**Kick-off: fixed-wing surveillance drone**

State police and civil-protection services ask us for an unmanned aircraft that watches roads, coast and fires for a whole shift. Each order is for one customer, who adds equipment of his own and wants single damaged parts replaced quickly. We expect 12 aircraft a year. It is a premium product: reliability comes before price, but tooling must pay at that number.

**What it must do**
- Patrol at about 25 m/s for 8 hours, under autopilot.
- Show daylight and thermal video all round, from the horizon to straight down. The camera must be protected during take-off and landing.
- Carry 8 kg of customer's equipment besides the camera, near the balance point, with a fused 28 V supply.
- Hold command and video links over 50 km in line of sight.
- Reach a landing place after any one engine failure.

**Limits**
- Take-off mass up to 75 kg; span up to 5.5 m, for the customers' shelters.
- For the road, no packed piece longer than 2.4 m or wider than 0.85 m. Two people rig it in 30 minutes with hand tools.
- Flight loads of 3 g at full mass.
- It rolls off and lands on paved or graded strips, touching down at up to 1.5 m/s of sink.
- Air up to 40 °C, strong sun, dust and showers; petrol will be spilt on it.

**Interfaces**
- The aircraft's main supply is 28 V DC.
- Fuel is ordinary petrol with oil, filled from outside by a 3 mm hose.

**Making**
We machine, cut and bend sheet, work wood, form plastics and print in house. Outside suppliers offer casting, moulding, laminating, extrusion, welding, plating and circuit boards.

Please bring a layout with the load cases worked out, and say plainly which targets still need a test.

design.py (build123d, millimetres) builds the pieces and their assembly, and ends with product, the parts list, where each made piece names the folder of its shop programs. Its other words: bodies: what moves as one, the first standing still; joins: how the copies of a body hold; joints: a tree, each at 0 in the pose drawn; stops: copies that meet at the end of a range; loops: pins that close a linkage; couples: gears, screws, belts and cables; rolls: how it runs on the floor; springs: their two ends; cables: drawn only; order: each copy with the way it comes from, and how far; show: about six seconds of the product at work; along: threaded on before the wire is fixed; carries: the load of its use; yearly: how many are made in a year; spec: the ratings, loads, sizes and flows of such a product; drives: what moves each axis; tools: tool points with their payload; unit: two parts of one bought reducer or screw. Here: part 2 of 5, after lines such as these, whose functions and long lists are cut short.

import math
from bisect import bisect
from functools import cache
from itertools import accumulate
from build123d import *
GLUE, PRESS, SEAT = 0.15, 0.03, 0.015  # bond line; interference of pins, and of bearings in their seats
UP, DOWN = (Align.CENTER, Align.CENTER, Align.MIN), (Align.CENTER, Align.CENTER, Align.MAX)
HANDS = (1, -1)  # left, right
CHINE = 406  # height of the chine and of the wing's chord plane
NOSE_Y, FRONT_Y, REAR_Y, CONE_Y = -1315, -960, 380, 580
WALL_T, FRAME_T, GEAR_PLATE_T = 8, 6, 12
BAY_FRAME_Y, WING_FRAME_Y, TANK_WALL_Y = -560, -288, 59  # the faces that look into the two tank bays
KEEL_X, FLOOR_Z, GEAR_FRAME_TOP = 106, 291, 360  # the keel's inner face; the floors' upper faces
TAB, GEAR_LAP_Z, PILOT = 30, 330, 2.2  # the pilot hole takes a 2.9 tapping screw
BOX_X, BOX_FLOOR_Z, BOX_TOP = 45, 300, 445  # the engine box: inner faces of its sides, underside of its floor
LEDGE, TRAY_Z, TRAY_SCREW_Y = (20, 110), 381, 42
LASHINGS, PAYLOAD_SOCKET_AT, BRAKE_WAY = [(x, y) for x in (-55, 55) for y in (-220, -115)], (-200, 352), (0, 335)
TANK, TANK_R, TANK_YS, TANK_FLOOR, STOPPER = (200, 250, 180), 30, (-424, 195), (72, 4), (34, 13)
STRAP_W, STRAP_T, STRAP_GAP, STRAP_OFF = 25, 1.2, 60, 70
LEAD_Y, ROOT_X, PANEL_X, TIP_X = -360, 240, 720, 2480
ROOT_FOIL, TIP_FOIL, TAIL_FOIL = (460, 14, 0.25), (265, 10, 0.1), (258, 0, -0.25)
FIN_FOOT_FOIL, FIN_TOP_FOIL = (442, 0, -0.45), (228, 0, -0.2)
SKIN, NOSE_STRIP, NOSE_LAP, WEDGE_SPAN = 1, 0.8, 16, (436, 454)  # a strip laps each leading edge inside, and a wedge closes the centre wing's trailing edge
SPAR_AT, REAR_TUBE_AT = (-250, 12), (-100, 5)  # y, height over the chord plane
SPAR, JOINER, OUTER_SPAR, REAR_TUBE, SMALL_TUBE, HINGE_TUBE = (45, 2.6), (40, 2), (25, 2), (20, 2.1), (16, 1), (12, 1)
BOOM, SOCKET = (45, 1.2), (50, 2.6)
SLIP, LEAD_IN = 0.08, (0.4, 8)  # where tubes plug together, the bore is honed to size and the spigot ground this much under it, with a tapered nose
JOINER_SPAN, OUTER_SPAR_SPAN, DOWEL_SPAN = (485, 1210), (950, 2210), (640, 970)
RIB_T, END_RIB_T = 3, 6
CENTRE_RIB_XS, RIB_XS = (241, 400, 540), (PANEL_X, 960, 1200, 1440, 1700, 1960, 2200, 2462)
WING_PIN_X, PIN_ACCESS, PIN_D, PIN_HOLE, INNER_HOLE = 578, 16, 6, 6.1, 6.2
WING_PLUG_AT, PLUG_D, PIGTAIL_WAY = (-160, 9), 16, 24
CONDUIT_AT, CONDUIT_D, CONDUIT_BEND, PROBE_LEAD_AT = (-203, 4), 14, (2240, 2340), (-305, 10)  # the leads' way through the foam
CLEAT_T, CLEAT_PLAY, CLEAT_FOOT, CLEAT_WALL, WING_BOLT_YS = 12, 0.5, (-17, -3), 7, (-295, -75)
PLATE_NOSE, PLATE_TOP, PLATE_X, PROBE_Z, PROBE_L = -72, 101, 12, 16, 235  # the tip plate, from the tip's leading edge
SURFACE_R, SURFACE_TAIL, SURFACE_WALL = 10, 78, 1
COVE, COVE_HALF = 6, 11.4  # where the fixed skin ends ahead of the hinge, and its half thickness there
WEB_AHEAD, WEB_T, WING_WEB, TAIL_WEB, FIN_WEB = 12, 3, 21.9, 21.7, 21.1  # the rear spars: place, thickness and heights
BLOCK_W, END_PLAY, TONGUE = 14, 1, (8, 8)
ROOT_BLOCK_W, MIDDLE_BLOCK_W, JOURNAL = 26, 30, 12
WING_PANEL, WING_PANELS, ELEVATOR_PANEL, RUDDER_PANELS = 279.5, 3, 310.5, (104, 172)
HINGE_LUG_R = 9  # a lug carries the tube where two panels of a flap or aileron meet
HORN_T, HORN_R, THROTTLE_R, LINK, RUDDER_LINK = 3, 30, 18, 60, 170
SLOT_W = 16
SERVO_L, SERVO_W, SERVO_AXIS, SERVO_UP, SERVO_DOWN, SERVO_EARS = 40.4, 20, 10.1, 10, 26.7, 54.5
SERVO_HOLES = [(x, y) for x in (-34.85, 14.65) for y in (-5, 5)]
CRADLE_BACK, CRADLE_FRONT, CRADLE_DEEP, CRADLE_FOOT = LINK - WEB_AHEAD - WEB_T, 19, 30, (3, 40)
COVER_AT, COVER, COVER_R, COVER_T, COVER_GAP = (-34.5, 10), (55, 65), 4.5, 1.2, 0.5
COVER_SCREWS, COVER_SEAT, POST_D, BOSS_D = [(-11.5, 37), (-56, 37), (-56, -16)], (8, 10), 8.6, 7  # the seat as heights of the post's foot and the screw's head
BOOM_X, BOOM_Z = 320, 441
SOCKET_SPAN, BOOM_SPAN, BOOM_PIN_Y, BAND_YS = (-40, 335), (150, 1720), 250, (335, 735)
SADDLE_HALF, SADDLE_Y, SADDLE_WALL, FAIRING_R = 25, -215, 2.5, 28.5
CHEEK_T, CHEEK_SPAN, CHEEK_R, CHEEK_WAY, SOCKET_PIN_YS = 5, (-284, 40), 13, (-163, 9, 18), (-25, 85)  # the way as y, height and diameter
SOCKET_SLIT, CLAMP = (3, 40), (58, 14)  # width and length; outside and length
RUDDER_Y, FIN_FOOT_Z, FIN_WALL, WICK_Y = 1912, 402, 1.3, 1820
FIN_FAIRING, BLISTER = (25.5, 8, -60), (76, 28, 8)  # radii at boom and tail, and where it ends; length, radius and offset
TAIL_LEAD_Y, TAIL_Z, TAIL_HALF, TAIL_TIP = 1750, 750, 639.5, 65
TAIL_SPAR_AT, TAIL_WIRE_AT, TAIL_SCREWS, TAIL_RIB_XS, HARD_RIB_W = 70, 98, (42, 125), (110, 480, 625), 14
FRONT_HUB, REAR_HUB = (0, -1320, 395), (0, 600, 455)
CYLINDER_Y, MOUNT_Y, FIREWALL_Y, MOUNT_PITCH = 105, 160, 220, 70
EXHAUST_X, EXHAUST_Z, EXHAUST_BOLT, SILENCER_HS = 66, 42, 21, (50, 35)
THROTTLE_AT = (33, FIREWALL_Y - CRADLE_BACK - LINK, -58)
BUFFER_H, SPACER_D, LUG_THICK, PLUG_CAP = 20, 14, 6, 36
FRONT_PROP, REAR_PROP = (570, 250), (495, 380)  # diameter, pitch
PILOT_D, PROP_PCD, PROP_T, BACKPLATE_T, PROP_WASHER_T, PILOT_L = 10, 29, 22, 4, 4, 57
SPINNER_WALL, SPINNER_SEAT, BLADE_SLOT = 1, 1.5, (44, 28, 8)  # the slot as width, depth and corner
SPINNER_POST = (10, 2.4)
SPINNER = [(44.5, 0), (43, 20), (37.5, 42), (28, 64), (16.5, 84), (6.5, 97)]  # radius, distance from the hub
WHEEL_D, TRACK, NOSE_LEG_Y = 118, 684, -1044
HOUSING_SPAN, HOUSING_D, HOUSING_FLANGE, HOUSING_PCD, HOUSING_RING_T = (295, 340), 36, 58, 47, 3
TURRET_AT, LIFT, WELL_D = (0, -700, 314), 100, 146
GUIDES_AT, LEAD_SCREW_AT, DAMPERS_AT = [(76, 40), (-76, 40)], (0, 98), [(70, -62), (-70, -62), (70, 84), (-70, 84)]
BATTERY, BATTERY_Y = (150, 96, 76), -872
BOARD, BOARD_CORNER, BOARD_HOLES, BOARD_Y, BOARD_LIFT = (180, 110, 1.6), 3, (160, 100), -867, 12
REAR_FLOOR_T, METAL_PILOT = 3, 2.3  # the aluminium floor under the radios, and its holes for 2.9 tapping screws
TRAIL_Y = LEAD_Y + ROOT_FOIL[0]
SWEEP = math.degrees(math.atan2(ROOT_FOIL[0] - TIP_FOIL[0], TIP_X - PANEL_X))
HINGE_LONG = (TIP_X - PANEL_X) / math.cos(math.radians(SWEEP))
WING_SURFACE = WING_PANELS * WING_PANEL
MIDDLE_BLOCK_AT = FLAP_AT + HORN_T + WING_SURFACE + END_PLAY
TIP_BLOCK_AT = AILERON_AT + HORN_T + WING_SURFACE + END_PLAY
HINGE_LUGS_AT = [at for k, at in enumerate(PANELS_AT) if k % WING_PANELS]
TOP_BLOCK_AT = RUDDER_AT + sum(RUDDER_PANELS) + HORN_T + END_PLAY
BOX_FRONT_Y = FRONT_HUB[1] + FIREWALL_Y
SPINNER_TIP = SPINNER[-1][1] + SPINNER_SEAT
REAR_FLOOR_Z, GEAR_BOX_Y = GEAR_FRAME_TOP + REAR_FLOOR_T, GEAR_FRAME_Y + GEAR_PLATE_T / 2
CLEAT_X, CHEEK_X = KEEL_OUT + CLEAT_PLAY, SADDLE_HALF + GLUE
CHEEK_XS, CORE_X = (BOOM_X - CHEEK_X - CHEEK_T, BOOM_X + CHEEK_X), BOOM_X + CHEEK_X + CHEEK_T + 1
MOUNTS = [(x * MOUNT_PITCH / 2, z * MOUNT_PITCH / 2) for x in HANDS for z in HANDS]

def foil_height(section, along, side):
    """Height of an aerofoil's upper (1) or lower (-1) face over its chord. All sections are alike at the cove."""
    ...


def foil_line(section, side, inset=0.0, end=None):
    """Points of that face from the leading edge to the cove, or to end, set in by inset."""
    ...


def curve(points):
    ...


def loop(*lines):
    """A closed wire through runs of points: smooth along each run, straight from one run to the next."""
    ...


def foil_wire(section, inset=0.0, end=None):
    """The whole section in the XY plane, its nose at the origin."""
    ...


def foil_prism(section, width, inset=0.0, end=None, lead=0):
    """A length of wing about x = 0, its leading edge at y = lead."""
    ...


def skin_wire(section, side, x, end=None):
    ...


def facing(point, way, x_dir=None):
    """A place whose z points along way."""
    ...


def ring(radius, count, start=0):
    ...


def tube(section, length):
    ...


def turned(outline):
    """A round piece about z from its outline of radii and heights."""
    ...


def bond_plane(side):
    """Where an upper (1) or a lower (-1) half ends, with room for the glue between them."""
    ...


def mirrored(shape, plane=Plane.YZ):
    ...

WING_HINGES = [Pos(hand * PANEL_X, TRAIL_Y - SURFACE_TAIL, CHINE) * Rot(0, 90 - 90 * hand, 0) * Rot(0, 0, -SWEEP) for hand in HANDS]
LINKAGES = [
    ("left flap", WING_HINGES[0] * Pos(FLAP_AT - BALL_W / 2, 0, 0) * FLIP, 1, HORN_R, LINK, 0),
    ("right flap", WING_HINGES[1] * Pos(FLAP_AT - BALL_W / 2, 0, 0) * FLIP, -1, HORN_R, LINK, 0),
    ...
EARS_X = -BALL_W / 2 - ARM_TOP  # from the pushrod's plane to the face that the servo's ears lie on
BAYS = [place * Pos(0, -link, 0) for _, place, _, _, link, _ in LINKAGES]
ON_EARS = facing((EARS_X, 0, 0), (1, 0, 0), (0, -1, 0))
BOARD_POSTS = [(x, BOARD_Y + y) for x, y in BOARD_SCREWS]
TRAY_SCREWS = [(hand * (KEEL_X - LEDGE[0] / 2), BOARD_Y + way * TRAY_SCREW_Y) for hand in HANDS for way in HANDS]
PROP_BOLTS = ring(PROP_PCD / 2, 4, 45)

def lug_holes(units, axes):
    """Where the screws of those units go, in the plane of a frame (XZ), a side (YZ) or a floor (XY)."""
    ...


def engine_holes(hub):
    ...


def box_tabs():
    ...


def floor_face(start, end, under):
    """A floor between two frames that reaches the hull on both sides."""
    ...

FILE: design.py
def make_front_floor():
    with BuildPart() as floor:
        with BuildSketch():
            add(floor_face(FRONT_Y + WALL_T, BAY_FRAME_Y - FRAME_T, FLOOR_Z - FRAME_T))
            with Locations(TURRET_AT[:2]):
                Circle(WELL_D / 2, mode=Mode.SUBTRACT)
                with Locations((0, LEAD_SCREW_AT[1] - 6)):
                    RectangleRounded(52, 62, 4, mode=Mode.SUBTRACT)
                with Locations(*DAMPERS_AT):
                    Circle(2.25, mode=Mode.SUBTRACT)
            with Locations(*[(hand * STRAP_GAP / 2, BATTERY_Y + way * (BATTERY[1] + STRAP_T) / 2) for hand in HANDS for way in HANDS]):
                Rectangle(STRAP_W + 2, 4.5, mode=Mode.SUBTRACT)
            with Locations((-52, -800)):
                Circle(7, mode=Mode.SUBTRACT)
        extrude(amount=FRAME_T)
    return floor.part


def make_tank_floor():
    with BuildPart() as floor:
        Box(2 * TANK_FLOOR[0], WING_FRAME_Y - BAY_FRAME_Y, TANK_FLOOR[1], align=UP)
    return floor.part


def make_payload_floor():
    """Lies at the centre of gravity, with slots for the payload's straps."""
    with BuildPart() as floor:
        with BuildSketch():
            add(floor_face(WING_FRAME_Y + FRAME_T, -GEAR_BOX_Y, FLOOR_Z - FRAME_T))
            with Locations(*LASHINGS):
                SlotOverall(STRAP_W + 7, 6, rotation=90, mode=Mode.SUBTRACT)
        extrude(amount=FRAME_T)
    return floor.part


def make_rear_floor():
    """Lies on the gear frames, carries the autopilot and the radios, and spreads their heat over the open gear well."""
    with BuildPart() as floor:
        with BuildSketch():
            Rectangle(2 * KEEL_X, 2 * GEAR_BOX_Y)
            with Locations(*lug_holes(range(3), "XY")):
                Circle(METAL_PILOT / 2, mode=Mode.SUBTRACT)
        extrude(amount=REAR_FLOOR_T)
    return floor.part


def make_tray_ledge():
    with BuildPart() as ledge:
        with BuildSketch():
            Rectangle(*LEDGE)
            with GridLocations(0, 2 * TRAY_SCREW_Y, 1, 2):
                Circle(PILOT / 2, mode=Mode.SUBTRACT)
        extrude(amount=GEAR_PLATE_T)
    return ledge.part


def make_board_tray():
    """Carries the power board right under the front hatch, and lifts out to free the battery."""
    with BuildPart() as tray:
        with BuildSketch():
            with Locations((0, BOARD_Y)):
                RectangleRounded(2 * KEEL_X - 1, BOARD[1] + 4, 6)
                with GridLocations(84, 0, 2, 1):
                    RectangleRounded(56, 76, 12, mode=Mode.SUBTRACT)
            with Locations(*BOARD_POSTS, *TRAY_SCREWS):
                Circle(1.7, mode=Mode.SUBTRACT)
        extrude(amount=FRAME_T)
    return tray.part


def make_engine_plate():
    with BuildPart() as plate:
        with BuildSketch():
            with Locations((0, (BOX_FLOOR_Z + BOX_TOP) / 2 - CHINE)):
                RectangleRounded(2 * (BOX_X + FRAME_T + 8), BOX_TOP - BOX_FLOOR_Z, 14)
            with Locations(*[(hand * (BOX_X + FRAME_T / 2), z) for hand in HANDS for z in box_tabs()]):
                Rectangle(FRAME_T + GLUE, TAB + GLUE, mode=Mode.SUBTRACT)
            with Locations(*engine_holes(FRONT_HUB)):
                Circle(3.3, mode=Mode.SUBTRACT)
            with Locations((0, FRONT_HUB[2] - CHINE)):
                Circle(16, mode=Mode.SUBTRACT)
        extrude(amount=WALL_T)
    return plate.part


def make_box_side():
    start = BOX_FRONT_Y + WALL_T
    with BuildPart() as side:
        with BuildSketch():
            with Locations((start, BOX_FLOOR_Z - CHINE)):
                Rectangle(FRONT_Y - start, BOX_TOP - BOX_FLOOR_Z, align=Align.MIN)
            with Locations(*[(y, z) for y in (start, FRONT_Y) for z in box_tabs()]):
                Rectangle(2 * WALL_T, TAB)
            with Locations((NOSE_LEG_Y, BOX_FLOOR_Z - CHINE)):
                Rectangle(2 * TAB + GLUE, 2 * WALL_T, mode=Mode.SUBTRACT)
            with Locations((NOSE_LEG_Y, -35)):
                SlotOverall(56, 30, mode=Mode.SUBTRACT)
            with Locations(*lug_holes([5, 7], "YZ")):
                Circle(PILOT / 2, mode=Mode.SUBTRACT)
        extrude(amount=FRAME_T)
    return side.part


def make_box_floor():
    start = BOX_FRONT_Y + WALL_T
    with BuildPart() as floor:
        with BuildSketch():
            with Locations((0, (start + FRONT_Y) / 2)):
                Rectangle(2 * BOX_X, FRONT_Y - start)
            with Locations((0, NOSE_LEG_Y)):
                Rectangle(2 * (BOX_X + FRAME_T), 2 * TAB)
                Circle(HOUSING_D / 2 + 0.2, mode=Mode.SUBTRACT)
                with Locations(*ring(HOUSING_PCD / 2, 4, 45)):
                    Circle(2.25, mode=Mode.SUBTRACT)
        extrude(amount=WALL_T)
    return floor.part


# ======== Wing


def saddle_slot():
    """The opening in the centre wing's upper skin, about the leading edge."""
    with BuildSketch() as slot:
        with Locations((BOOM_X, SADDLE_Y - LEAD_Y - 0.3)):
            RectangleRounded(2 * (CHEEK_X + CHEEK_T) + 0.6, 400, 3.5, align=(Align.CENTER, Align.MIN))
    return slot.sketch


def centre_skin(side):
    with BuildPart() as skin:
        extrude(Face(skin_wire(ROOT_FOIL, side, ROOT_X + GLUE, ROOT_FOIL[0])), amount=PANEL_X - ROOT_X - 0.5, dir=(1, 0, 0))
        split(bisect_by=bond_plane(side))
        if side > 0:
            extrude(saddle_slot(), amount=80, both=True, mode=Mode.SUBTRACT)
        else:
            with Locations((WING_PIN_X, SPAR_AT[0] - LEAD_Y)):
                Hole(PIN_ACCESS / 2)
    return skin.part


def make_left_centre_upper_skin():
    return centre_skin(1)


def make_right_centre_upper_skin():
    return mirrored(centre_skin(1))


def make_left_centre_lower_skin():
    return centre_skin(-1)


def make_right_centre_lower_skin():
    return mirrored(centre_skin(-1))


def servo_opening(k, about, to_cove=True):
    """The opening for a servo's cover and its arm, and the notch that the pushrod works in; about: the skin's origin."""
    with BuildSketch() as opening:
        with Locations((COVER_AT[0] - COVER[0] / 2 - COVER_GAP, COVER_AT[1])):
            RectangleRounded(COVER[0] / 2 + COVER_GAP - COVER_AT[0] + SLOT_W / 2, COVER[1] + 2 * COVER_GAP, COVER_R + COVER_GAP, align=(Align.MIN, Align.CENTER))
        if to_cove:
            RectangleRounded(SLOT_W, LINK + 20, 4, align=(Align.CENTER, Align.MIN))
    return opening.sketch.moved(Pos(about).inverse() * BAYS[k])


def wing_slots():
    return [servo_opening(k, (0, LEAD_Y, CHINE)) for k in (0, 2)]


def outer_skin(side):
    with BuildPart() as skin:
        add(Solid.make_loft([loop(panel_edge(x, side, 0), panel_edge(x, side, SKIN)[::-1]) for x in (PANEL_X, (PANEL_X + TIP_X) / 2, TIP_X)]))
        split(bisect_by=bond_plane(side))
        if side < 0:
            for slot in wing_slots():
                extrude(slot, amount=50, both=True, mode=Mode.SUBTRACT)
    return skin.part


def make_left_outer_upper_skin():
    return outer_skin(1)


def make_right_outer_upper_skin():
    return mirrored(outer_skin(1))


def make_left_outer_lower_skin():
    return outer_skin(-1)


def make_right_outer_lower_skin():
    return mirrored(outer_skin(-1))


def panel_line(x, side, inset):
    """Points of the outer panel's section at x."""
    share = (x - PANEL_X) / (TIP_X - PANEL_X)
    return [(a[0] + (b[0] - a[0]) * share, a[1] + (b[1] - a[1]) * share) for a, b in zip(foil_line(ROOT_FOIL, side, inset), foil_line(TIP_FOIL, side, inset))]


def panel_edge(x, side, inset):
    return [(x, y, z) for y, z in panel_line(x, side, inset)]


def panel_wire(x, inset):
    return loop(panel_line(x, 1, inset)[::-1] + panel_line(x, -1, inset)[1:])


def panel_body(inset, start=PANEL_X, end=TIP_X):
    """The outer panel as far as the cove, about its leading edge."""
    return Solid.make_loft([Plane.YZ.offset(x) * panel_wire(x, inset) for x in (start, end)], ruled=True)


def nose_strip(body):
    """Bonded inside the leading edge, across the seam of the skins. body gives the wing at an inset."""
    with BuildPart() as strip:
        add(body(SKIN + GLUE))
        add(body(SKIN + GLUE + NOSE_STRIP), mode=Mode.SUBTRACT)
        split(bisect_by=Plane.XZ.offset(-NOSE_LAP))
    return strip.part


PANEL_STRIP_SPAN = (PANEL_X, RIB_XS[-1] + RIB_T)
CENTRE_STRIP, TAIL_STRIP = PANEL_X - 0.5 - CENTRE_RIB_XS[0], 2 * (TAIL_RIB_XS[-1] + RIB_T)  # their lengths


def make_left_nose_strip():
    return nose_strip(lambda inset: panel_body(inset, *PANEL_STRIP_SPAN))


def make_right_nose_strip():
    return mirrored(make_left_nose_strip())


def make_centre_nose_strip():
    return nose_strip(lambda inset: foil_prism(ROOT_FOIL, CENTRE_STRIP, inset))


def make_tail_nose_strip():
    return nose_strip(lambda inset: foil_prism(TAIL_FOIL, TAIL_STRIP, inset))


WEDGE_CORNERS = [(y, foil_height(ROOT_FOIL, y, side) - side * (SKIN + GLUE / 2)) for side in HANDS for y in WEDGE_SPAN[::-side]]
WEDGE_L = PANEL_X - 0.5 - CORE_X


def make_trailing_wedge():
    """A bevelled strip of spruce."""
    with BuildPart() as wedge:
        with BuildSketch(Plane.YZ):
            Polygon(*WEDGE_CORNERS, align=None)
        extrude(amount=WEDGE_L / 2, both=True)
    return wedge.part


def rib(outline, end, thick, holes, slots):
    """A rib from its leading edge to end, let in for the nose strip. outline gives the section at an inset;
    holes as (y, z, diameter) and slots as (y, z, length, height)."""
    with BuildSketch() as strip:
        Rectangle(2 * (NOSE_LAP + GLUE), 200)
        add(Face(outline(SKIN + NOSE_STRIP + 2 * GLUE)), mode=Mode.SUBTRACT)
    with BuildPart() as part:
        with BuildSketch():
            add(Face(outline(SKIN + GLUE)))
            Rectangle(2 * end, 200, mode=Mode.INTERSECT)
            add(strip.sketch, mode=Mode.SUBTRACT)
            for y, z, d in holes:
                with Locations((y, z)):
                    Circle(d / 2, mode=Mode.SUBTRACT)
            for y, z, long, high in slots:
                with Locations((y, z)):
                    SlotOverall(long, high, mode=Mode.SUBTRACT)
        extrude(amount=thick)
    return part.part


def rib_hole(spot, d):
    return spot[0] - LEAD_Y, spot[1], d + GLUE


CENTRE_RIB_END, CENTRE_RIB_SLOTS = ROOT_FOIL[0] - 30, [(50, 9, 50, 26), (330, 1, 84, 14), (192, 8, 88, 28)]


def centre_rib(thick, holes, slots):
    tubes = [rib_hole(SPAR_AT, SPAR[0]), rib_hole(REAR_TUBE_AT, REAR_TUBE[0])]
    return rib(lambda inset: foil_wire(ROOT_FOIL, inset, CENTRE_RIB_END + 10), CENTRE_RIB_END, thick, tubes + holes, slots)


def make_centre_rib():
    return centre_rib(RIB_T, [], CENTRE_RIB_SLOTS)


def make_joint_rib():
    return centre_rib(END_RIB_T, [rib_hole(WING_PLUG_AT, PIGTAIL_WAY)], CENTRE_RIB_SLOTS[:2])


def panel_rib_sizes(k):
    """Its thickness, its length and its slots."""
    thick, sweep = RIB_T if k else END_RIB_T, math.radians(SWEEP)
    end = ROOT_FOIL[0] - SURFACE_TAIL - (RIB_XS[k] + thick - PANEL_X) * math.tan(sweep) - (WEB_AHEAD + WEB_T) / math.cos(sweep)
    slots = [(55, 9, 46, 18)]
    if 0 < k < len(RIB_XS) - 1:
        last = min(end - 25, 236)
        slots.append(((142 + last) / 2, 4, last - 142, min(20, (last - 142) / 2)))
    return thick, end, slots


def panel_rib(k):
    x, (thick, end, slots) = RIB_XS[k], panel_rib_sizes(k)
    holes = [rib_hole(SPAR_AT, (JOINER if x < JOINER_SPAN[1] else OUTER_SPAR)[0])] * (x < OUTER_SPAR_SPAN[1])
    holes += [rib_hole(REAR_TUBE_AT, SMALL_TUBE[0])] * (x < DOWEL_SPAN[1]) + [rib_hole(WING_PLUG_AT, PLUG_D)] * (k == 0)
    return rib(lambda inset: panel_wire(x + thick, inset), end, thick, holes, slots)


def way_through(start, end, d):
    """A round way between two points of the wing, each as x, y and height over the chord plane."""
    start, end = (Vector(x, y - LEAD_Y, z) for x, y, z in (start, end))
    return Solid.make_cylinder(d / 2, (end - start).length, Plane(start, z_dir=end - start))


def foam_core(body, ribs, ways):
    """Rigid foam, poured with the skins held in their tools, so that they can't buckle. It runs through the ribs' slots;
    waxed plugs and rods keep the ways open. ribs: x and slots"""
    with BuildPart() as strip:
        Box(2 * TIP_X, 2 * (NOSE_LAP + GLUE), 200)
        add(body(SKIN + NOSE_STRIP + 2 * GLUE), mode=Mode.SUBTRACT)
    with BuildPart() as core:
        add(body(SKIN + GLUE))
        add(strip.part, mode=Mode.SUBTRACT)
        for x, slots in ribs:
            with BuildSketch(Plane.YZ.offset(x - GLUE)):
                Rectangle(1200, 200)
                for y, z, long, high in slots:
                    with Locations((y, z)):
                        SlotOverall(long - 2 * GLUE, high - 2 * GLUE, mode=Mode.SUBTRACT)
            extrude(amount=RIB_T + 2 * GLUE, mode=Mode.SUBTRACT)
        for way in ways:
            add(way, mode=Mode.SUBTRACT)
    return core.part


def make_left_centre_core():
    end = PANEL_X - 0.5 - END_RIB_T - GLUE
    ways = [way_through((0, *spot), (PANEL_X, *spot), d) for spot, d in ((SPAR_AT, SPAR[0] + GLUE), (REAR_TUBE_AT, REAR_TUBE[0] + GLUE), (WING_PLUG_AT, CONDUIT_D))]
    ways += [way_through((end - 100, *WING_PLUG_AT), (PANEL_X, *WING_PLUG_AT), PIGTAIL_WAY), way_through((WING_PIN_X, SPAR_AT[0], -50), (WING_PIN_X, SPAR_AT[0], 50), PIN_ACCESS)]
    body = lambda inset: Pos((CORE_X + end) / 2, 0, 0) * foil_prism(ROOT_FOIL, end - CORE_X, inset, CENTRE_RIB_END)
    return foam_core(body, [(x, CENTRE_RIB_SLOTS) for x in CENTRE_RIB_XS[1:]], ways)


def make_right_centre_core():
    return mirrored(make_left_centre_core())


def make_left_outer_core():
    here, (bend, turn) = Pos(0, -LEAD_Y, -CHINE), CONDUIT_BEND
    ways = [way_through((PANEL_X, *spot), (end + GLUE, *spot), section[0] + GLUE) for spot, section, end in ((SPAR_AT, JOINER, JOINER_SPAN[1]), (SPAR_AT, OUTER_SPAR, OUTER_SPAR_SPAN[1]), (REAR_TUBE_AT, SMALL_TUBE, DOWEL_SPAN[1]))]
    ways += [way_through((PANEL_X, *CONDUIT_AT), (bend + 4, *CONDUIT_AT), CONDUIT_D), way_through((bend, *CONDUIT_AT), (turn, *PROBE_LEAD_AT), CONDUIT_D - 2), way_through((turn - 4, *PROBE_LEAD_AT), (TIP_X, *PROBE_LEAD_AT), CONDUIT_D)]
    # Bays for the servos and the slack of their leads, and the room behind the rear spar's face
    ways += [here * BAYS[k] * Pos(x, -reach, -50) * Solid.make_box(wide, reach + LINK, 100) for k, x, wide, reach in ((0, -66, 126, 165), (2, -66, 80, 75))]
    ways.append(here * WING_HINGES[0] * Pos(-100, -WEB_AHEAD - WEB_T - GLUE, -50) * Solid.make_box(HINGE_LONG + 200, 100, 100))
    body = lambda inset: panel_body(inset, PANEL_X + END_RIB_T + GLUE, RIB_XS[-1] - GLUE)
    return foam_core(body, [(RIB_XS[k], panel_rib_sizes(k)[2]) for k in range(1, len(RIB_XS) - 1)], ways)


def make_right_outer_core():
    return mirrored(make_left_outer_core())


def make_wing_cleat():
    """Bonded on the spar and the rear tube; its feet take the wing bolts."""
    (sole, top), (fore, aft) = CLEAT_FOOT, WING_BOLT_YS
    with BuildPart() as cleat:
        with BuildSketch():
            Polygon((fore - 10, sole), (aft + 10, sole), (aft + 10, top), (REAR_TUBE_AT[0], top), (REAR_TUBE_AT[0], REAR_TUBE_AT[1] + 4), (SPAR_AT[0], SPAR_AT[1] + 10), (SPAR_AT[0], top), (fore - 10, top), align=None)
            for spot, section in ((SPAR_AT, SPAR), (REAR_TUBE_AT, REAR_TUBE)):
                with Locations(spot):
                    Circle(section[0] / 2 + CLEAT_WALL)
                    Circle((section[0] + GLUE) / 2, mode=Mode.SUBTRACT)
            with Locations(((SPAR_AT[0] + REAR_TUBE_AT[0]) / 2 + 6, -2)):
                SlotOverall(84, 12, mode=Mode.SUBTRACT)
        extrude(amount=CLEAT_T)
        with Locations(*[facing((y, top, CLEAT_T / 2), (0, 1, 0)) for y in WING_BOLT_YS]):
            Hole(3.3, top - sole)
    return cleat.part


def make_wing_rib_1():
    return panel_rib(0)


def make_wing_rib_2():
    return panel_rib(1)


def make_wing_rib_3():
    return panel_rib(2)


def make_wing_rib_4():
    return panel_rib(3)


def make_wing_rib_5():
    return panel_rib(4)


def make_wing_rib_6():
    return panel_rib(5)


def make_wing_rib_7():
    return panel_rib(6)


def make_wing_rib_8():
    return panel_rib(7)


def drilled_tube(blank, spots, way, hole):
    """A tube with cross holes for pins."""
    with BuildPart() as part:
        add(blank)
        with Locations(*[facing((0, 0, z), way) for z in spots]):
            Hole(hole / 2)
    return part.part


def honed_tube(section, length, bore, seats):
    """Its bore is brought to size over each seat, given as from and to."""
    with BuildPart() as part:
        add(tube(section, length))
        for start, end in seats:
            with Locations((0, 0, start)):
                Cylinder(bore / 2, end - start, align=UP, mode=Mode.SUBTRACT)
    return part.part


def spigot_line(section, reach):
    """Radii and heights of a tube's ground end."""
    r = (section[0] - SLIP) / 2
    return [(r - LEAD_IN[0], 0), (r, LEAD_IN[1]), (r, reach)]


def spigot_tube(section, length, reach):
    r, bore = section[0] / 2, section[0] / 2 - section[1]
    return turned([(bore, 0), *spigot_line(section, reach), (r, reach), (r, length), (bore, length)])


SPAR_L, REAR_TUBE_L, SOCKET_L = 2 * PANEL_X - 1, PANEL_X - 0.5 - CLEAT_X, SOCKET_SPAN[1] - SOCKET_SPAN[0]
JOINER_IN, DOWEL_IN, BOOM_IN = PANEL_X - JOINER_SPAN[0], PANEL_X - DOWEL_SPAN[0], SOCKET_SPAN[1] - BOOM_SPAN[0]
SPAR_SEATS, REAR_TUBE_SEATS, SOCKET_SEATS = [(0, JOINER_IN + 3), (SPAR_L - JOINER_IN - 3, SPAR_L)], [(REAR_TUBE_L - DOWEL_IN - 3, REAR_TUBE_L)], [(SOCKET_L - BOOM_IN - 3, SOCKET_L)]


def make_centre_spar():
    return drilled_tube(honed_tube(SPAR, SPAR_L, JOINER[0], SPAR_SEATS), [SPAR_L / 2 + hand * WING_PIN_X for hand in HANDS], (0, 1, 0), PIN_HOLE)


def make_joiner():
    return drilled_tube(spigot_tube(JOINER, JOINER_SPAN[1] - JOINER_SPAN[0], JOINER_IN), [WING_PIN_X - JOINER_SPAN[0]], (0, 1, 0), INNER_HOLE)


def make_outer_spar():
    return tube(OUTER_SPAR, OUTER_SPAR_SPAN[1] - OUTER_SPAR_SPAN[0])


def make_spar_ring():
    """Centres the outer spar in the joiner."""
    with BuildPart() as part:
        Cylinder(JOINER[0] / 2 - JOINER[1] - GLUE / 2, GEAR_PLATE_T, align=UP)
        Hole((OUTER_SPAR[0] + GLUE) / 2)
    return part.part


def make_rear_tube():
    return honed_tube(REAR_TUBE, REAR_TUBE_L, SMALL_TUBE[0], REAR_TUBE_SEATS)


def make_wing_dowel():
    return spigot_tube(SMALL_TUBE, DOWEL_SPAN[1] - DOWEL_SPAN[0], DOWEL_IN)


def wing_tip():
    """Closes the panel and carries the triangular end plate and the air data probe; about the tip's leading edge."""
    chord, tail = TIP_FOIL[0], TIP_FOIL[0] - 4
    plate = [(4, 10, 7), (PROBE_Z, PLATE_NOSE + 34, 6.5), (PROBE_Z + 10, PLATE_NOSE + 46, 6), (PLATE_TOP, tail - 48, 2.5)]  # height, leading edge, half thickness
    with BuildPart() as tip:
        add(Solid.make_loft([Plane.YZ.offset(x) * foil_wire(TIP_FOIL, inset, chord - 12 * inset) for x, inset in ((GLUE, 0), (PLATE_X, 0.5))], ruled=True))
        with BuildSketch(Plane.YZ.offset(-12)):  # spigot
            add(Face(foil_wire(TIP_FOIL, SKIN + 0.3, 150)))
        extrude(amount=13, dir=(1, 0, 0))
        with BuildSketch(Plane.YZ.offset(-12)):
            add(Face(foil_wire(TIP_FOIL, SKIN + 2.5, 147)))
        extrude(amount=16, dir=(1, 0, 0), mode=Mode.SUBTRACT)
        sections = [[(PLATE_X + 1.3 * half * side * math.sqrt(u) * (1 - u) * 2 + 0.6 * side * u, lead + (tail - lead) * u, z) for side, u in [(1 if k > 0 else -1, (k / 8) ** 2) for k in range(-8, 9)]] for z, lead, half in plate]
        add(Solid.make_loft([loop(points) for points in sections], ruled=True))
        with BuildSketch(Plane.YZ.offset(PLATE_X)):
            with Locations((0, PROBE_Z)):
                Polygon((PLATE_NOSE + 14, 0), (90, 0), (30, 9), (-15, 9), (PLATE_NOSE + 14, 4), align=None)
        revolve(axis=Axis((PLATE_X, 0, PROBE_Z), (0, 1, 0)))
        with Locations(facing((PLATE_X, PLATE_NOSE, PROBE_Z), (0, 1, 0))):
            Cylinder(2.6, 130, align=UP, mode=Mode.SUBTRACT)
        with Locations(facing((PLATE_X + 2, 55, PROBE_Z - 3), (-1, 0, 0))):
            Cylinder(5, 20, align=UP, mode=Mode.SUBTRACT)
    return tip.part


def make_left_wing_tip():
    return wing_tip()


def make_right_wing_tip():
    return mirrored(wing_tip())


# ======== Control surfaces: x along the hinge, y aft


def surface_face(inset=0.0):
    """A round nose about the origin and two straight flanks; the trailing edge lies along +x."""
    lean = math.asin((SURFACE_R - 0.8) / SURFACE_TAIL)
    r = SURFACE_R - inset
    touch = (r * math.sin(lean), r * math.cos(lean))
    tail = min(SURFACE_TAIL, r / math.sin(lean) - 6)
    half = (r - tail * math.sin(lean)) / math.cos(lean)
    with BuildSketch() as section:
        with BuildLine():
            ThreePointArc(touch, (-r, 0), (touch[0], -touch[1]))
            Polyline((touch[0], -touch[1]), (tail, -half), (tail, half), touch)
        make_face()
    return section.sketch


def surface_section():
    """Hollow, with a sleeve for the hinge tube and two webs"""
    with BuildSketch() as section:
        add(surface_face())
        add(surface_face(SURFACE_WALL), mode=Mode.SUBTRACT)
        Circle(HINGE_TUBE[0] / 2 + 1.1)
        Rectangle(SURFACE_WALL, 2 * SURFACE_R - 1)
        with Locations((34, 0)):
            Rectangle(SURFACE_WALL, 11)
        Circle(HINGE_TUBE[0] / 2 + 0.1, mode=Mode.SUBTRACT)
    return section.sketch


def surface(length):
    with BuildPart() as part:
        extrude(Plane.YZ * surface_section(), amount=length, dir=(1, 0, 0))
    return part.part

def make_wing_surface():
    """A third of a flap or an aileron, with its nose cut back at each end for a hinge lug."""
    with BuildPart() as panel:
        add(surface(WING_PANEL))
        with Locations((0, 0, 0), (WING_PANEL, 0, 0)):
            Box(TONGUE[0] + 2 * END_PLAY, 2 * HINGE_LUG_R + 3, 30, mode=Mode.SUBTRACT)
    return panel.part


def make_hinge_lug():
    with BuildPart() as lug:
        with BuildSketch(Plane.YZ):
            Circle(HINGE_LUG_R)
            Rectangle(WEB_AHEAD, 2 * HINGE_LUG_R - 2, align=(Align.MAX, Align.CENTER))
            Rectangle(WEB_AHEAD + WEB_T, TONGUE[1], align=(Align.MAX, Align.CENTER))
            Circle(HINGE_TUBE[0] / 2 + 0.15, mode=Mode.SUBTRACT)
        extrude(amount=TONGUE[0] / 2, both=True)
    return lug.part


def make_elevator_panel():
    return surface(ELEVATOR_PANEL)


def make_lower_rudder_panel():
    return surface(RUDDER_PANELS[0])


def make_upper_rudder_panel():
    return surface(RUDDER_PANELS[1])


def make_wing_hinge_tube():
    return tube(HINGE_TUBE, WING_SURFACE + HORN_T + 2 * JOURNAL)


def make_elevator_tube():
    return tube(HINGE_TUBE, 2 * TAIL_HALF - 4)


def make_rudder_tube():
    return tube(HINGE_TUBE, sum(RUDDER_PANELS) + HORN_T + 2 * JOURNAL)


def make_horn():
    """Caps a control surface and reaches down to its pushrod."""
    with BuildPart() as horn:
        with BuildSketch():
            add(surface_face())
            Polygon((2, -6), (2, -11), (-4.2, -HORN_R + 2), (3.6, -HORN_R - 2.5), (24, -5), align=None)
            with Locations((0, -HORN_R)):
                Circle(5)
                Circle(1.5, mode=Mode.SUBTRACT)
            Circle(HINGE_TUBE[0] / 2 + 0.1, mode=Mode.SUBTRACT)
        extrude(amount=HORN_T)
    return horn.part


def hinge_block(start, end, tongue):
    """A fixed piece of trailing edge that a hinge tube turns in; its tongue is bonded into the rear spar."""
    with BuildPart() as block:
        with BuildSketch(Plane.YZ.offset(start)):
            add(surface_face())
            with Locations((-WEB_AHEAD, 0)):
                Rectangle(WEB_AHEAD + 1, 2 * SURFACE_R - 0.2, align=(Align.MIN, Align.CENTER))
            Circle(HINGE_TUBE[0] / 2 + 0.15, mode=Mode.SUBTRACT)
        extrude(amount=end - start)
        with Locations((tongue, -WEB_AHEAD - WEB_T / 2, 0)):
            Box(TONGUE[0], WEB_T, TONGUE[1])
    return block.part


def make_hinge_block():
    return hinge_block(0, BLOCK_W, BLOCK_W / 2)


def make_middle_block():
    return hinge_block(0, MIDDLE_BLOCK_W, MIDDLE_BLOCK_W / 2)


def make_root_block():
    with BuildPart() as block:
        add(hinge_block(-15, ROOT_BLOCK_W, ROOT_BLOCK_W / 2))
        split(bisect_by=Plane.YZ.rotated((0, 0, SWEEP)))
    return block.part


def make_tip_block():
    with BuildPart() as block:
        add(hinge_block(0, 45, BLOCK_W / 2))
        split(bisect_by=Plane.YZ.rotated((0, 0, SWEEP)).offset((HINGE_LONG - TIP_BLOCK_AT) * math.cos(math.radians(SWEEP))), keep=Keep.BOTTOM)
    return block.part


def rear_spar(start, end, high, tongues):
    with BuildPart() as spar:
        with BuildSketch():
            with Locations(((start + end) / 2, 0)):
                Rectangle(end - start, high)
            with Locations(*[(x, 0) for x in tongues]):
                Rectangle(TONGUE[0] + GLUE, TONGUE[1] + GLUE, mode=Mode.SUBTRACT)
        extrude(amount=WEB_T)
    return spar.part


def make_wing_rear_spar():
    return rear_spar(2, HINGE_LONG, WING_WEB, [ROOT_BLOCK_W / 2, MIDDLE_BLOCK_AT + MIDDLE_BLOCK_W / 2, TIP_BLOCK_AT + BLOCK_W / 2, *HINGE_LUGS_AT])


def make_tail_rear_spar():
    return rear_spar(-TAIL_HALF, TAIL_HALF, TAIL_WEB, [-BOOM_X, BOOM_X])


def make_fin_rear_spar():
    return rear_spar(FIN_FOOT_Z, TOP_BLOCK_AT + BLOCK_W + 4, FIN_WEB, [FIN_FOOT_Z + BLOCK_W / 2, TOP_BLOCK_AT + BLOCK_W / 2])


def make_servo_cradle():
    """Holds a servo by its ears; its foot is bonded to a wall."""
    with BuildPart() as cradle:
        with Locations(((CRADLE_FRONT - CRADLE_BACK) / 2, 0, 0)):
            Box(CRADLE_FRONT + CRADLE_BACK, SERVO_W, CRADLE_DEEP, align=DOWN)
        with Locations((CRADLE_FOOT[0] / 2 - CRADLE_BACK, 0, 0)):
            Box(*CRADLE_FOOT, CRADLE_DEEP, align=DOWN)
        with Locations((SERVO_AXIS - SERVO_L / 2, 0, 0)):
            Box(SERVO_L + 0.6, SERVO_W, SERVO_DOWN + 0.6, align=DOWN, mode=Mode.SUBTRACT)
        with Locations((SERVO_AXIS + 5, 0, 4 - SERVO_DOWN)):  # way for the lead
            Box(12, 9, 8, mode=Mode.SUBTRACT)
        with Locations(*SERVO_HOLES):
            Hole(PILOT / 2 + 0.05, 10)
    return cradle.part


def make_servo_frame():
    """Bonded to a rear spar; takes the screws of a servo's cover."""
    (near, aft), (far, _), (_, fore) = COVER_SCREWS
    with BuildPart() as frame:
        with BuildSketch():
            for x, end in ((near, aft), (far, fore)):
                with Locations((x, end)):
                    Circle(BOSS_D / 2)
                    Rectangle(BOSS_D, CRADLE_BACK - end, align=(Align.CENTER, Align.MIN))
        extrude(amount=COVER_SEAT[0], both=True)
        with Locations((COVER_AT[0], CRADLE_BACK - CRADLE_FOOT[0] / 2, 0)):
            Box(COVER[0], CRADLE_FOOT[0], SERVO_W - 1)
        with Locations(*COVER_SCREWS):
            Hole(PILOT / 2 + 0.05)
    return frame.part


def servo_cover(k, body):
    """Lies flush in the skin and carries the servo, which comes out with it. body gives the wing, fin or tailplane at an inset."""
    side, here, (foot, seat) = LINKAGES[k][2], BAYS[k].inverse(), COVER_SEAT
    (near, aft), (far, _), (_, fore) = COVER_SCREWS
    ends = (-SERVO_AXIS - 0.3, SERVO_L - SERVO_AXIS + 0.3)
    # From x, to x, from y, to y, and the height at which it starts: a block under each ear, and a beam to the posts
    blocks = [(EARS_X - 11, EARS_X, ends[0] - 8.5, ends[0], -SERVO_W / 2), (EARS_X - 11, EARS_X, ends[1], ends[1] + 8.5, -SERVO_W / 2), (far, EARS_X - 1, fore - 2, fore + 4, foot + 1), (far, near, aft - 3, aft + 1, seat + 0.3)]
    with BuildPart() as cover:
        with BuildSketch():
            with Locations(COVER_AT):
                RectangleRounded(*COVER, COVER_R)
        extrude(amount=side * 40)
        add(here * body(COVER_T), mode=Mode.SUBTRACT)
        for x0, x1, y0, y1, z in blocks:
            with Locations(facing(((x0 + x1) / 2, (y0 + y1) / 2, side * z), (0, 0, side), (1, 0, 0))):
                Box(x1 - x0, y1 - y0, 40 - z, align=UP)
        posts = [facing((x, y, side * foot), (0, 0, side)) for x, y in COVER_SCREWS]
        with Locations(*posts):
            Cylinder(POST_D / 2, 40 - foot, align=UP)
        add(here * body(0), mode=Mode.INTERSECT)
        with Locations(*posts):
            Cylinder(1.6, 30, align=UP, mode=Mode.SUBTRACT)
            with Locations((0, 0, seat - foot)):
                Cylinder(3.1, 30, align=UP, mode=Mode.SUBTRACT)
        with Locations(*[ON_EARS * Pos(x, y) for x, y in SERVO_HOLES]):
            Cylinder(PILOT / 2 + 0.05, 11, align=DOWN, mode=Mode.SUBTRACT)
    return cover.part


def wing_body(inset):
    return Pos(0, LEAD_Y, CHINE) * panel_body(inset)


def fin_body(inset):
    return Pos(BOOM_X, RUDDER_Y, 0) * fin_blade(inset, BOOM_Z, TAIL_Z - 2)


def tail_body(inset):
    return Pos(0, TAIL_LEAD_Y, TAIL_Z) * foil_prism(TAIL_FOIL, 200, inset)


def make_left_flap_cover():
    return servo_cover(0, wing_body)


def make_right_flap_cover():
    return mirrored(servo_cover(0, wing_body), Plane.XY)


def make_left_aileron_cover():
    return servo_cover(2, wing_body)


def make_right_aileron_cover():
    return mirrored(servo_cover(2, wing_body), Plane.XY)


def make_left_rudder_cover():
    return servo_cover(4, fin_body)


def make_right_rudder_cover():
    return mirrored(servo_cover(4, fin_body), Plane.XY)


def make_elevator_cover():
    return servo_cover(6, tail_body)


# ======== Booms and tail


def make_boom_cheek():
    """A pair ties each boom's socket to the spar and the rear tube."""
    high, riser = BOOM_Z - CHINE, SADDLE_Y + 4
    with BuildPart() as cheek:
        with BuildSketch():
            with Locations((LEAD_Y, 0)):
                add(Face(foil_wire(ROOT_FOIL, SKIN + GLUE, CHEEK_SPAN[1] - LEAD_Y)))
            with Locations((CHEEK_SPAN[0], 0)):
                Rectangle(ROOT_FOIL[0], 200, align=(Align.MIN, Align.CENTER), mode=Mode.INTERSECT)
            front, back = SOCKET_PIN_YS
            Polygon((riser, 0), (CHEEK_SPAN[1], 0), (back + CHEEK_R / 2, high - 0.8 * CHEEK_R), (back, high + CHEEK_R), (front, high + CHEEK_R), (riser, foil_height(ROOT_FOIL, riser - LEAD_Y, 1)), align=None)
            with Locations((back, high)):
                Circle(CHEEK_R)
            for y, z, d in ((*SPAR_AT, SPAR[0] + GLUE), (*REAR_TUBE_AT, REAR_TUBE[0] + GLUE), CHEEK_WAY, *[(y, high, PIN_D - PRESS) for y in SOCKET_PIN_YS]):
                with Locations((y, z)):
                    Circle(d / 2, mode=Mode.SUBTRACT)
        extrude(amount=CHEEK_T)
    return cheek.part


def make_boom_saddle():
    """Beds a boom's socket between its cheeks and fairs it into the upper skin."""
    high = BOOM_Z - CHINE
    with BuildPart() as room:
        add(foil_prism(ROOT_FOIL, 100, SADDLE_WALL, lead=LEAD_Y))
        split(bisect_by=Plane.XZ.offset(-SOCKET_SPAN[0] + SADDLE_WALL))
    with BuildPart() as saddle:
        with BuildSketch(Plane.YZ):
            add(Face(loop([(LEAD_Y + y, z) for y, z in foil_line(ROOT_FOIL, 1, 0, ROOT_FOIL[0])], [(TRAIL_Y, 0)])))
        extrude(amount=SADDLE_HALF + 5, both=True)
        with BuildSketch(Plane.YZ):
            with BuildLine():
                nose = ThreePointArc((SADDLE_Y + 10, high + 3), (-130, high + 21), (SOCKET_SPAN[0], high + FAIRING_R))
                Polyline(nose @ 1, (TRAIL_Y, high + FAIRING_R - 1.5), (TRAIL_Y, high), (SADDLE_Y + 10, high), nose @ 0)
            make_face()
        revolve(axis=Axis((0, 0, high), (0, 1, 0)))
        with Locations((0, SADDLE_Y, 0)):
            Box(2 * SADDLE_HALF, 400, 200, align=(Align.CENTER, Align.MIN, Align.CENTER), mode=Mode.INTERSECT)
        add(room.part, mode=Mode.SUBTRACT)
        with Locations(facing((0, SOCKET_SPAN[0], high), (0, 1, 0), (1, 0, 0))):
            Cylinder(SOCKET[0] / 2 + GLUE, 200, align=UP, mode=Mode.SUBTRACT)
            Cone(13, SOCKET[0] / 2 - SADDLE_WALL, 110, align=DOWN, mode=Mode.SUBTRACT)  # way for the boom's leads
            Box(2 * SOCKET[0], 14, 200, align=UP, mode=Mode.SUBTRACT)  # where the socket meets the cheeks
    return saddle.part


def make_boom_socket():
    """Slit at its mouth, where the clamp draws it tight on the boom."""
    pinned = drilled_tube(honed_tube(SOCKET, SOCKET_L, BOOM[0], SOCKET_SEATS), [y - SOCKET_SPAN[0] for y in SOCKET_PIN_YS], (1, 0, 0), PIN_D)
    with BuildPart() as socket:
        add(drilled_tube(pinned, [BOOM_PIN_Y - SOCKET_SPAN[0]], (1, 0, 0), PIN_HOLE))
        with BuildSketch(Plane.XZ):
            with Locations((0, SOCKET_L)):
                SlotOverall(2 * SOCKET_SLIT[1], SOCKET_SLIT[0], rotation=90)
        extrude(amount=-SOCKET[0], mode=Mode.SUBTRACT)
    return socket.part


def make_boom_clamp():
    outside, long = CLAMP
    with BuildPart() as clamp:
        Cylinder(outside / 2, long, align=UP)
        with Locations((0, outside / 2 + 2, 0)):
            Box(20, 14, long, align=UP)
        Hole(SOCKET[0] / 2)
        Box(SOCKET_SLIT[0], outside, long, align=(Align.CENTER, Align.MIN, Align.MIN), mode=Mode.SUBTRACT)
        with Locations(facing((10, outside / 2 + 3, long / 2), (1, 0, 0))):  # its screw
            Cylinder(2.5, 20, align=DOWN)
            Cylinder(4.25, 5, align=UP)
    return clamp.part


def make_boom():
    return drilled_tube(spigot_tube(BOOM, BOOM_SPAN[1] - BOOM_SPAN[0], BOOM_IN), [BOOM_PIN_Y - BOOM_SPAN[0]], (1, 0, 0), INNER_HOLE)


def make_boom_disc():
    """Holds the plug in the middle of the boom"""
    with BuildPart() as disc:
        Cylinder(BOOM[0] / 2 - BOOM[1] - GLUE / 2, END_RIB_T, align=UP)
        Hole((PLUG_D + GLUE) / 2)
    return disc.part


def fin_blade(inset, bottom, top):
    """The fin about its rudder's hinge line, between two heights."""

    def wire(z):
        share = (z - BOOM_Z) / (TAIL_Z - 15 - BOOM_Z)
        if share < 0:
            section = (FIN_FOOT_FOIL[0] + 2.2 * (z - BOOM_Z), *FIN_FOOT_FOIL[1:])
        else:
            section = tuple(a + (b - a) * share for a, b in zip(FIN_FOOT_FOIL, FIN_TOP_FOIL))
        lead = SURFACE_TAIL - section[0]
        upper, lower = (foil_line(section, side, inset, section[0] - SURFACE_TAIL - COVE + 2 * inset) for side in HANDS)
        return loop([(x, lead + y, z) for y, x in upper[::-1] + lower[1:]])

    return Solid.make_loft([wire(z) for z in sorted({bottom, BOOM_Z, top})], ruled=True)


def fin_fairing(outline):
    """A round body about the boom's axis, from its outline of y and radius."""
    with BuildPart() as fairing:
        with BuildSketch(Plane.YZ):
            with Locations((0, BOOM_Z)):
                Polygon(*outline, align=None)
        revolve(axis=Axis((0, 0, BOOM_Z), (0, 1, 0)))
    return fairing.part


def fin():
    start, seat = SURFACE_TAIL - FIN_FOOT_FOIL[0] - 6, BOOM_SPAN[1] - RUDDER_Y
    (r, tail_r, tail), (long, high, off) = FIN_FAIRING, BLISTER
    boom, bay = facing((0, seat, BOOM_Z), (0, -1, 0)), Pos(-BOOM_X, -RUDDER_Y, 0) * BAYS[4]
    tailplane, bolts = Pos(0, TAIL_LEAD_Y - RUDDER_Y, TAIL_Z), [(0, TAIL_LEAD_Y + y - RUDDER_Y, TAIL_Z) for y in TAIL_SCREWS]
    wick = (0, WICK_Y - RUDDER_Y, FIN_FOOT_Z)
    with BuildPart() as room:
        add(fin_blade(FIN_WALL, FIN_FOOT_Z - 1, TAIL_Z - 2))
        add(fin_fairing([(seat, 0), (tail - 3, 0), (tail - 3, tail_r - 1.2), (seat, r - 1.6)]))
        add(tailplane * foil_prism(TAIL_FOIL, 80, -2), mode=Mode.SUBTRACT)
        with Locations(boom * Pos(0, 0, -3)):  # sleeve for the boom
            Cylinder(r - 0.5, 300, align=UP, mode=Mode.SUBTRACT)
        with Locations((0, -WEB_AHEAD - WEB_T - GLUE, FIN_FOOT_Z + FIN_WALL)):  # foot
            Box(60, 400, 5, align=(Align.CENTER, Align.MAX, Align.MAX), mode=Mode.SUBTRACT)
        with Locations((0, -COVE - 2, TOP_BLOCK_AT + BLOCK_W + 5)):  # closes the cove above the rudder
            Box(60, 20, 40, align=(Align.CENTER, Align.MIN, Align.MIN), mode=Mode.SUBTRACT)
        with Locations((0, -220, 620)):  # rib behind the leading edge
            Box(60, 200, FIN_WALL, mode=Mode.SUBTRACT)
        with Locations(*bolts):
            Box(60, 10, 29, align=DOWN, mode=Mode.SUBTRACT)
        with Locations(wick):
            Cylinder(4, 12, align=UP, mode=Mode.SUBTRACT)
        with BuildSketch(Plane(bay).offset(-COVER_SEAT[0])):  # bosses for the servo's cover, and webs between them
            with Locations(*COVER_SCREWS):
                Circle(BOSS_D / 2)
            (near, aft), (far, _), (_, fore) = COVER_SCREWS
            with Locations((far, aft + 4.2)):
                Rectangle(near - far, 1.5, align=(Align.MIN, Align.MAX))
                Rectangle(1.5, aft + 4.2 - fore, align=(Align.CENTER, Align.MAX))
        extrude(amount=40, mode=Mode.SUBTRACT)
    with BuildPart() as part:
        add(fin_blade(0, FIN_FOOT_Z, TAIL_Z - 2))
        add(fin_fairing([(start, 0), (tail, 0), (tail, tail_r), (seat, r), (start + 20, r), (start, r - 1.5)]))
        nose = bay * Pos(0, COVER_AT[1] - COVER[1] / 2 - 2, -off)
        with BuildSketch(Plane(nose)):  # blister ahead of the servo's arm
            with BuildLine():
                arcs = [ThreePointArc((high - wall, 0), (0.8 * high - wall, -0.5 * long), (3 - 1.2 * wall, -long)) for wall in (0, FIN_WALL)]
                for end in (0, 1):
                    Line(arcs[0] @ end, arcs[1] @ end)
            make_face()
        revolve(axis=Axis(nose.position, (0, 1, 0)), revolution_arc=180)
        add(room.part, mode=Mode.SUBTRACT)
        with Locations(boom):
            Cylinder(BOOM[0] / 2 + GLUE, 300, align=UP, mode=Mode.SUBTRACT)
            Cylinder(BOOM[0] / 2 - 3, 8, mode=Mode.SUBTRACT)
        add(tailplane * foil_prism(TAIL_FOIL, 80, -0.1), mode=Mode.SUBTRACT)  # the tailplane's seat
        with Locations(*bolts):
            Hole(2.5, 30)
        with Locations(tailplane * Pos(0, TAIL_WIRE_AT, 0)):
            Hole(5, 25)
        with Locations(wick):
            Hole(2.1, 13)
        extrude(servo_opening(4, (BOOM_X, RUDDER_Y, 0), False).moved(Pos(-COVER_SEAT[0], 0, 0)), amount=30, dir=(-1, 0, 0), mode=Mode.SUBTRACT)
        with Locations(*[bay * Pos(x, y) for x, y in COVER_SCREWS]):
            Cylinder(PILOT / 2 + 0.05, 2 * COVER_SEAT[0], mode=Mode.SUBTRACT)
    return part.part


def make_left_fin():
    return fin()


def make_right_fin():
    return mirrored(fin())


def tail_skin_holes(side):
    spots = [(y, 9 if side > 0 else 7) for y in TAIL_SCREWS] + [(TAIL_WIRE_AT, 10)] * (side < 0)
    return [(hand * BOOM_X, y, d) for hand in HANDS for y, d in spots]


def elevator_slot():
    return servo_opening(6, (0, TAIL_LEAD_Y, TAIL_Z))


def tail_skin(side):
    with BuildPart() as skin:
        extrude(Face(skin_wire(TAIL_FOIL, side, GLUE / 2 - TAIL_HALF)), amount=2 * TAIL_HALF - GLUE, dir=(1, 0, 0))
        split(bisect_by=bond_plane(side))
        for x, y, d in tail_skin_holes(side):
            with Locations((x, y, side * 13)):
                Cylinder(d / 2, 20, rotation=(0, 0, 45), mode=Mode.SUBTRACT)
        if side < 0:
            extrude(elevator_slot(), amount=50, both=True, mode=Mode.SUBTRACT)
    return skin.part


def make_tail_upper_skin():
    return tail_skin(1)


def make_tail_lower_skin():
    return tail_skin(-1)


def tail_rib(thick, slots):
    end = TAIL_FOIL[0] - SURFACE_TAIL - WEB_AHEAD - WEB_T
    return rib(lambda inset: foil_wire(TAIL_FOIL, inset), end, thick, [(TAIL_SPAR_AT, 0, SMALL_TUBE[0] + GLUE), (TAIL_WIRE_AT, 0, 12)], slots)


def make_tail_rib():
    return tail_rib(RIB_T, [(36, 0, 30, 12), (132, 0, 36, 12)])


def make_hard_rib():
    """Takes the screws that hold the tailplane on a fin."""
    with BuildPart() as part:
        add(tail_rib(HARD_RIB_W, [(26, 0, 16, 10), (147, 0, 24, 14)]))
        with Locations(*[facing((y, 0, HARD_RIB_W / 2), (0, 1, 0)) for y in TAIL_SCREWS]):
            Cylinder(2.25, 60, mode=Mode.SUBTRACT)
            with Locations((0, 0, 8)):
                Cylinder(4.5, 20, align=UP, mode=Mode.SUBTRACT)
        with Locations(facing((TAIL_WIRE_AT, 0, HARD_RIB_W / 2), (0, -1, 0))):
            Cylinder(5, 30, align=UP, mode=Mode.SUBTRACT)
    return part.part


def make_tail_spar():
    return tube(SMALL_TUBE, 2 * TAIL_RIB_XS[-1] + 10)


def make_tail_tip():
    chord = TAIL_FOIL[0]
    rows = [(0, 0, 1, 1), (0.3, 0.02, 0.97, 0.95), (0.6, 0.08, 0.89, 0.8), (0.85, 0.19, 0.74, 0.53), (1, 0.36, 0.5, 0.18)]  # shares of span, setback, chord, thickness

    def section(x, back, long, thick, wall=0):
        upper, lower = (foil_line(TAIL_FOIL, side, wall, chord - 26 * wall) for side in HANDS)
        return loop([(x * TAIL_TIP + wall * (1 - x), back * chord + wall + y * long, z * (thick - 0.12 * wall * (1 - thick))) for y, z in upper[::-1] + lower[1:]])

    with BuildPart() as tip:
        add(Solid.make_loft([section(*row) for row in rows]))
        add(Solid.make_loft([section(*row, 1.5) for row in rows[:-1]], ruled=True), mode=Mode.SUBTRACT)
        with BuildSketch(Plane.YZ.offset(-10)):  # spigot
            add(Face(foil_wire(TAIL_FOIL, SKIN + GLUE, 150)))
        extrude(amount=10, dir=(1, 0, 0))
        with BuildSketch(Plane.YZ.offset(-10)):
            add(Face(foil_wire(TAIL_FOIL, SKIN + 1.4, 148)))
        extrude(amount=10, dir=(1, 0, 0), mode=Mode.SUBTRACT)
        with Locations(facing((0, 85, 0), (1, 0, 0))):  # lets the powder out
            Cylinder(9, 8, mode=Mode.SUBTRACT)
    return tip.part


# ======== Engine installation


def spacer_outline():
    length, r = FIREWALL_Y - MOUNT_Y - BUFFER_H, SPACER_D / 2
    return [(3, 0), (r - 0.5, 0), (r, 0.5), (r, length - 0.5), (r - 0.5, length), (3, length)]


def make_engine_spacer():
    """Tapped M6 from both ends"""
    return turned(spacer_outline())


def backplate_outline():
    rim, bore = SPINNER[0][0], PILOT_D / 2
    return [(bore, 0), (rim, 0), (rim, SPINNER_SEAT), (rim - 1.2, SPINNER_SEAT), (rim - 1.2, BACKPLATE_T - 1), (rim - 1.7, BACKPLATE_T), (bore, BACKPLATE_T)]


def make_backplate():
    with BuildPart() as plate:
        add(turned(backplate_outline()))
        with Locations(*PROP_BOLTS):
            Hole(2.75)
    return plate.part


def make_prop_washer():
    with BuildPart() as washer:
        Cylinder(21, PROP_WASHER_T, align=UP)
        Hole(PILOT_D / 2 + 0.25)
        with Locations(*PROP_BOLTS):
            Hole(2.75)
    return washer.part


def spinner_line(inset=0.0):
    """The cone's outline from its rim to the flat under its screw."""
    line = curve([(r, 0, z + SPINNER_SEAT) for r, z in SPINNER])
    return [(p.X - inset * way.Z, p.Z + inset * way.X * (0 < k)) for k in range(41) for p, way in [(line @ (k / 40), line % (k / 40))]]


def spinner_inside():
    return spinner_line(SPINNER_WALL)[:-1] + [(SPINNER[-1][0] - 0.5, SPINNER_TIP - SPINNER_WALL)]


def make_spinner_post():
    """Stands between the crankshaft and the spinner's tip, so that the screw comes tight"""
    return tube(SPINNER_POST, SPINNER_TIP - SPINNER_WALL - PILOT_L)


def make_spinner():
    outer, inner = spinner_line(), spinner_inside()
    with BuildPart() as cone:
        with BuildSketch(Plane.XZ):
            add(Face(loop(outer, [(2.75, SPINNER_TIP)], [(2.75, SPINNER_TIP - SPINNER_WALL)], inner[::-1])))
        revolve(axis=Axis.Z)
        with BuildSketch(Plane.YZ):
            RectangleRounded(BLADE_SLOT[0], 2 * BLADE_SLOT[1], BLADE_SLOT[2])
        extrude(amount=60, both=True, mode=Mode.SUBTRACT)
    return cone.part


def propeller(diameter, pitch, hand):
    """Two blades along x, at a true pitch, on a hub for the 10 pilot and four M5."""
    rows = [(0.05, 30, 18), (0.16, 36, 13), (0.3, 42, 9), (0.5, 44, 6.5), (0.7, 39, 4.6), (0.86, 31, 3.2), (0.95, 23, 2.2), (1, 10, 1.2)]  # share of the radius, chord, thickness
    sections = []
    for share, chord, thick in rows:
        r = share * diameter / 2
        twist = min(math.degrees(math.atan2(pitch, 2 * math.pi * r)), 24 * min(share / 0.16, 1))
        back, face = ([(-chord / 2, 0.2 * way * thick), (0.12 * chord, way * thick / 2), (chord / 2, 0.2 * way * thick)] for way in HANDS)
        wire = loop(back, face[::-1])
        sections.append(Plane.YZ.offset(r) * Pos(0, PROP_T / 2) * Rot(0, 0, hand * twist) * wire)
    blade = Solid.make_loft(sections)
    with BuildPart() as prop:
        Cylinder(23, PROP_T, align=UP)
        add([blade, blade.rotate(Axis.Z, 180)])
        Hole(PILOT_D / 2)
        with Locations(*PROP_BOLTS):
            Hole(2.75)
    return prop.part


def make_tractor_propeller():
    return propeller(*FRONT_PROP, 1)


def make_pusher_propeller():
    return propeller(*REAR_PROP, -1)


EXHAUST_BOLTS = [(hand * EXHAUST_X, CYLINDER_Y + way * EXHAUST_BOLT) for hand in HANDS for way in HANDS]


def plug_cap(hand):
    return facing((hand * 110, CYLINDER_Y - 9, 0), (0, 3, -1))


def make_engine():
    """Flat twin with its exhaust ports up, the carburettor below and an alternator behind the hub."""
    aft = facing((0, 0, 0), (0, 1, 0), (1, 0, 0))
    with BuildPart() as engine:
        add(aft * turned([(9.1, 13), (30, 13), (33, 16), (33, 40), (20, 44), (24, 66), (31, 74), (31, 140), (26, 148), (26, MOUNT_Y), (0, MOUNT_Y), (0, 40), (9.1, 40)]))
        fins = [point for k in range(9) for point in ((21, 44 + 6 * k), (32, 44 + 6 * k), (32, 46 + 6 * k), (21, 46 + 6 * k))]
        barrel = turned([(0, 20), (26, 20), (26, 38), (21, 38), *fins, (21, 99), (12, 101), (6, 101), (6, 108), (0, 108)])
        for hand in HANDS:
            add(facing((0, CYLINDER_Y, 0), (hand, 0, 0)) * barrel)
            with Locations(plug_cap(hand)):
                Cylinder(8, PLUG_CAP, align=UP)
            with Locations((hand * EXHAUST_X, CYLINDER_Y, 12)):
                Box(25, 2 * EXHAUST_BOLT + 12, EXHAUST_Z - 12, align=UP)
        with BuildSketch(Plane.XZ.offset(-MOUNT_Y)):
            for turn in (45, -45):
                SlotCenterToCenter(MOUNT_PITCH * math.sqrt(2), 18, rotation=turn)
            with Locations(*MOUNTS):
                Circle(3.3, mode=Mode.SUBTRACT)
        extrude(amount=LUG_THICK)
        with Locations((0, THROTTLE_AT[1], -28)):  # carburettor
            Box(40, 36, 44, align=DOWN)
            with Locations((0, 0, -44)):
                Cylinder(13, 8, align=DOWN)
        with Locations(facing((-19, THROTTLE_AT[1] + 8, -44), (-1, 0, 0))):  # fuel nipple
            Cylinder(2, 10, align=UP)
        with Locations(facing((0, *THROTTLE_AT[1:]), (1, 0, 0))):
            Cylinder(3.05, 30, align=UP, mode=Mode.SUBTRACT)
        with Locations(*[(x, y, EXHAUST_Z) for x, y in EXHAUST_BOLTS]):
            Hole(2.5, 16)
        with Locations(*[(hand * EXHAUST_X, CYLINDER_Y, EXHAUST_Z) for hand in HANDS]):
            Hole(9, 16)
    return engine.part


def make_crank():
    """The crankshaft's end, with hub and pilot; z points out of the engine."""
    with BuildPart() as crank:
        add(turned([(0, -39.9), (9, -39.9), (9, -12.8), (21, -12.8), (21, 0), (PILOT_D / 2 - 0.025, 0), (PILOT_D / 2 - 0.025, PILOT_L), (2.5, PILOT_L), (2.5, PILOT_L - 16), (0, PILOT_L - 16)]))
        with Locations(*PROP_BOLTS):
            Hole(2.5, 12)
    return crank.part
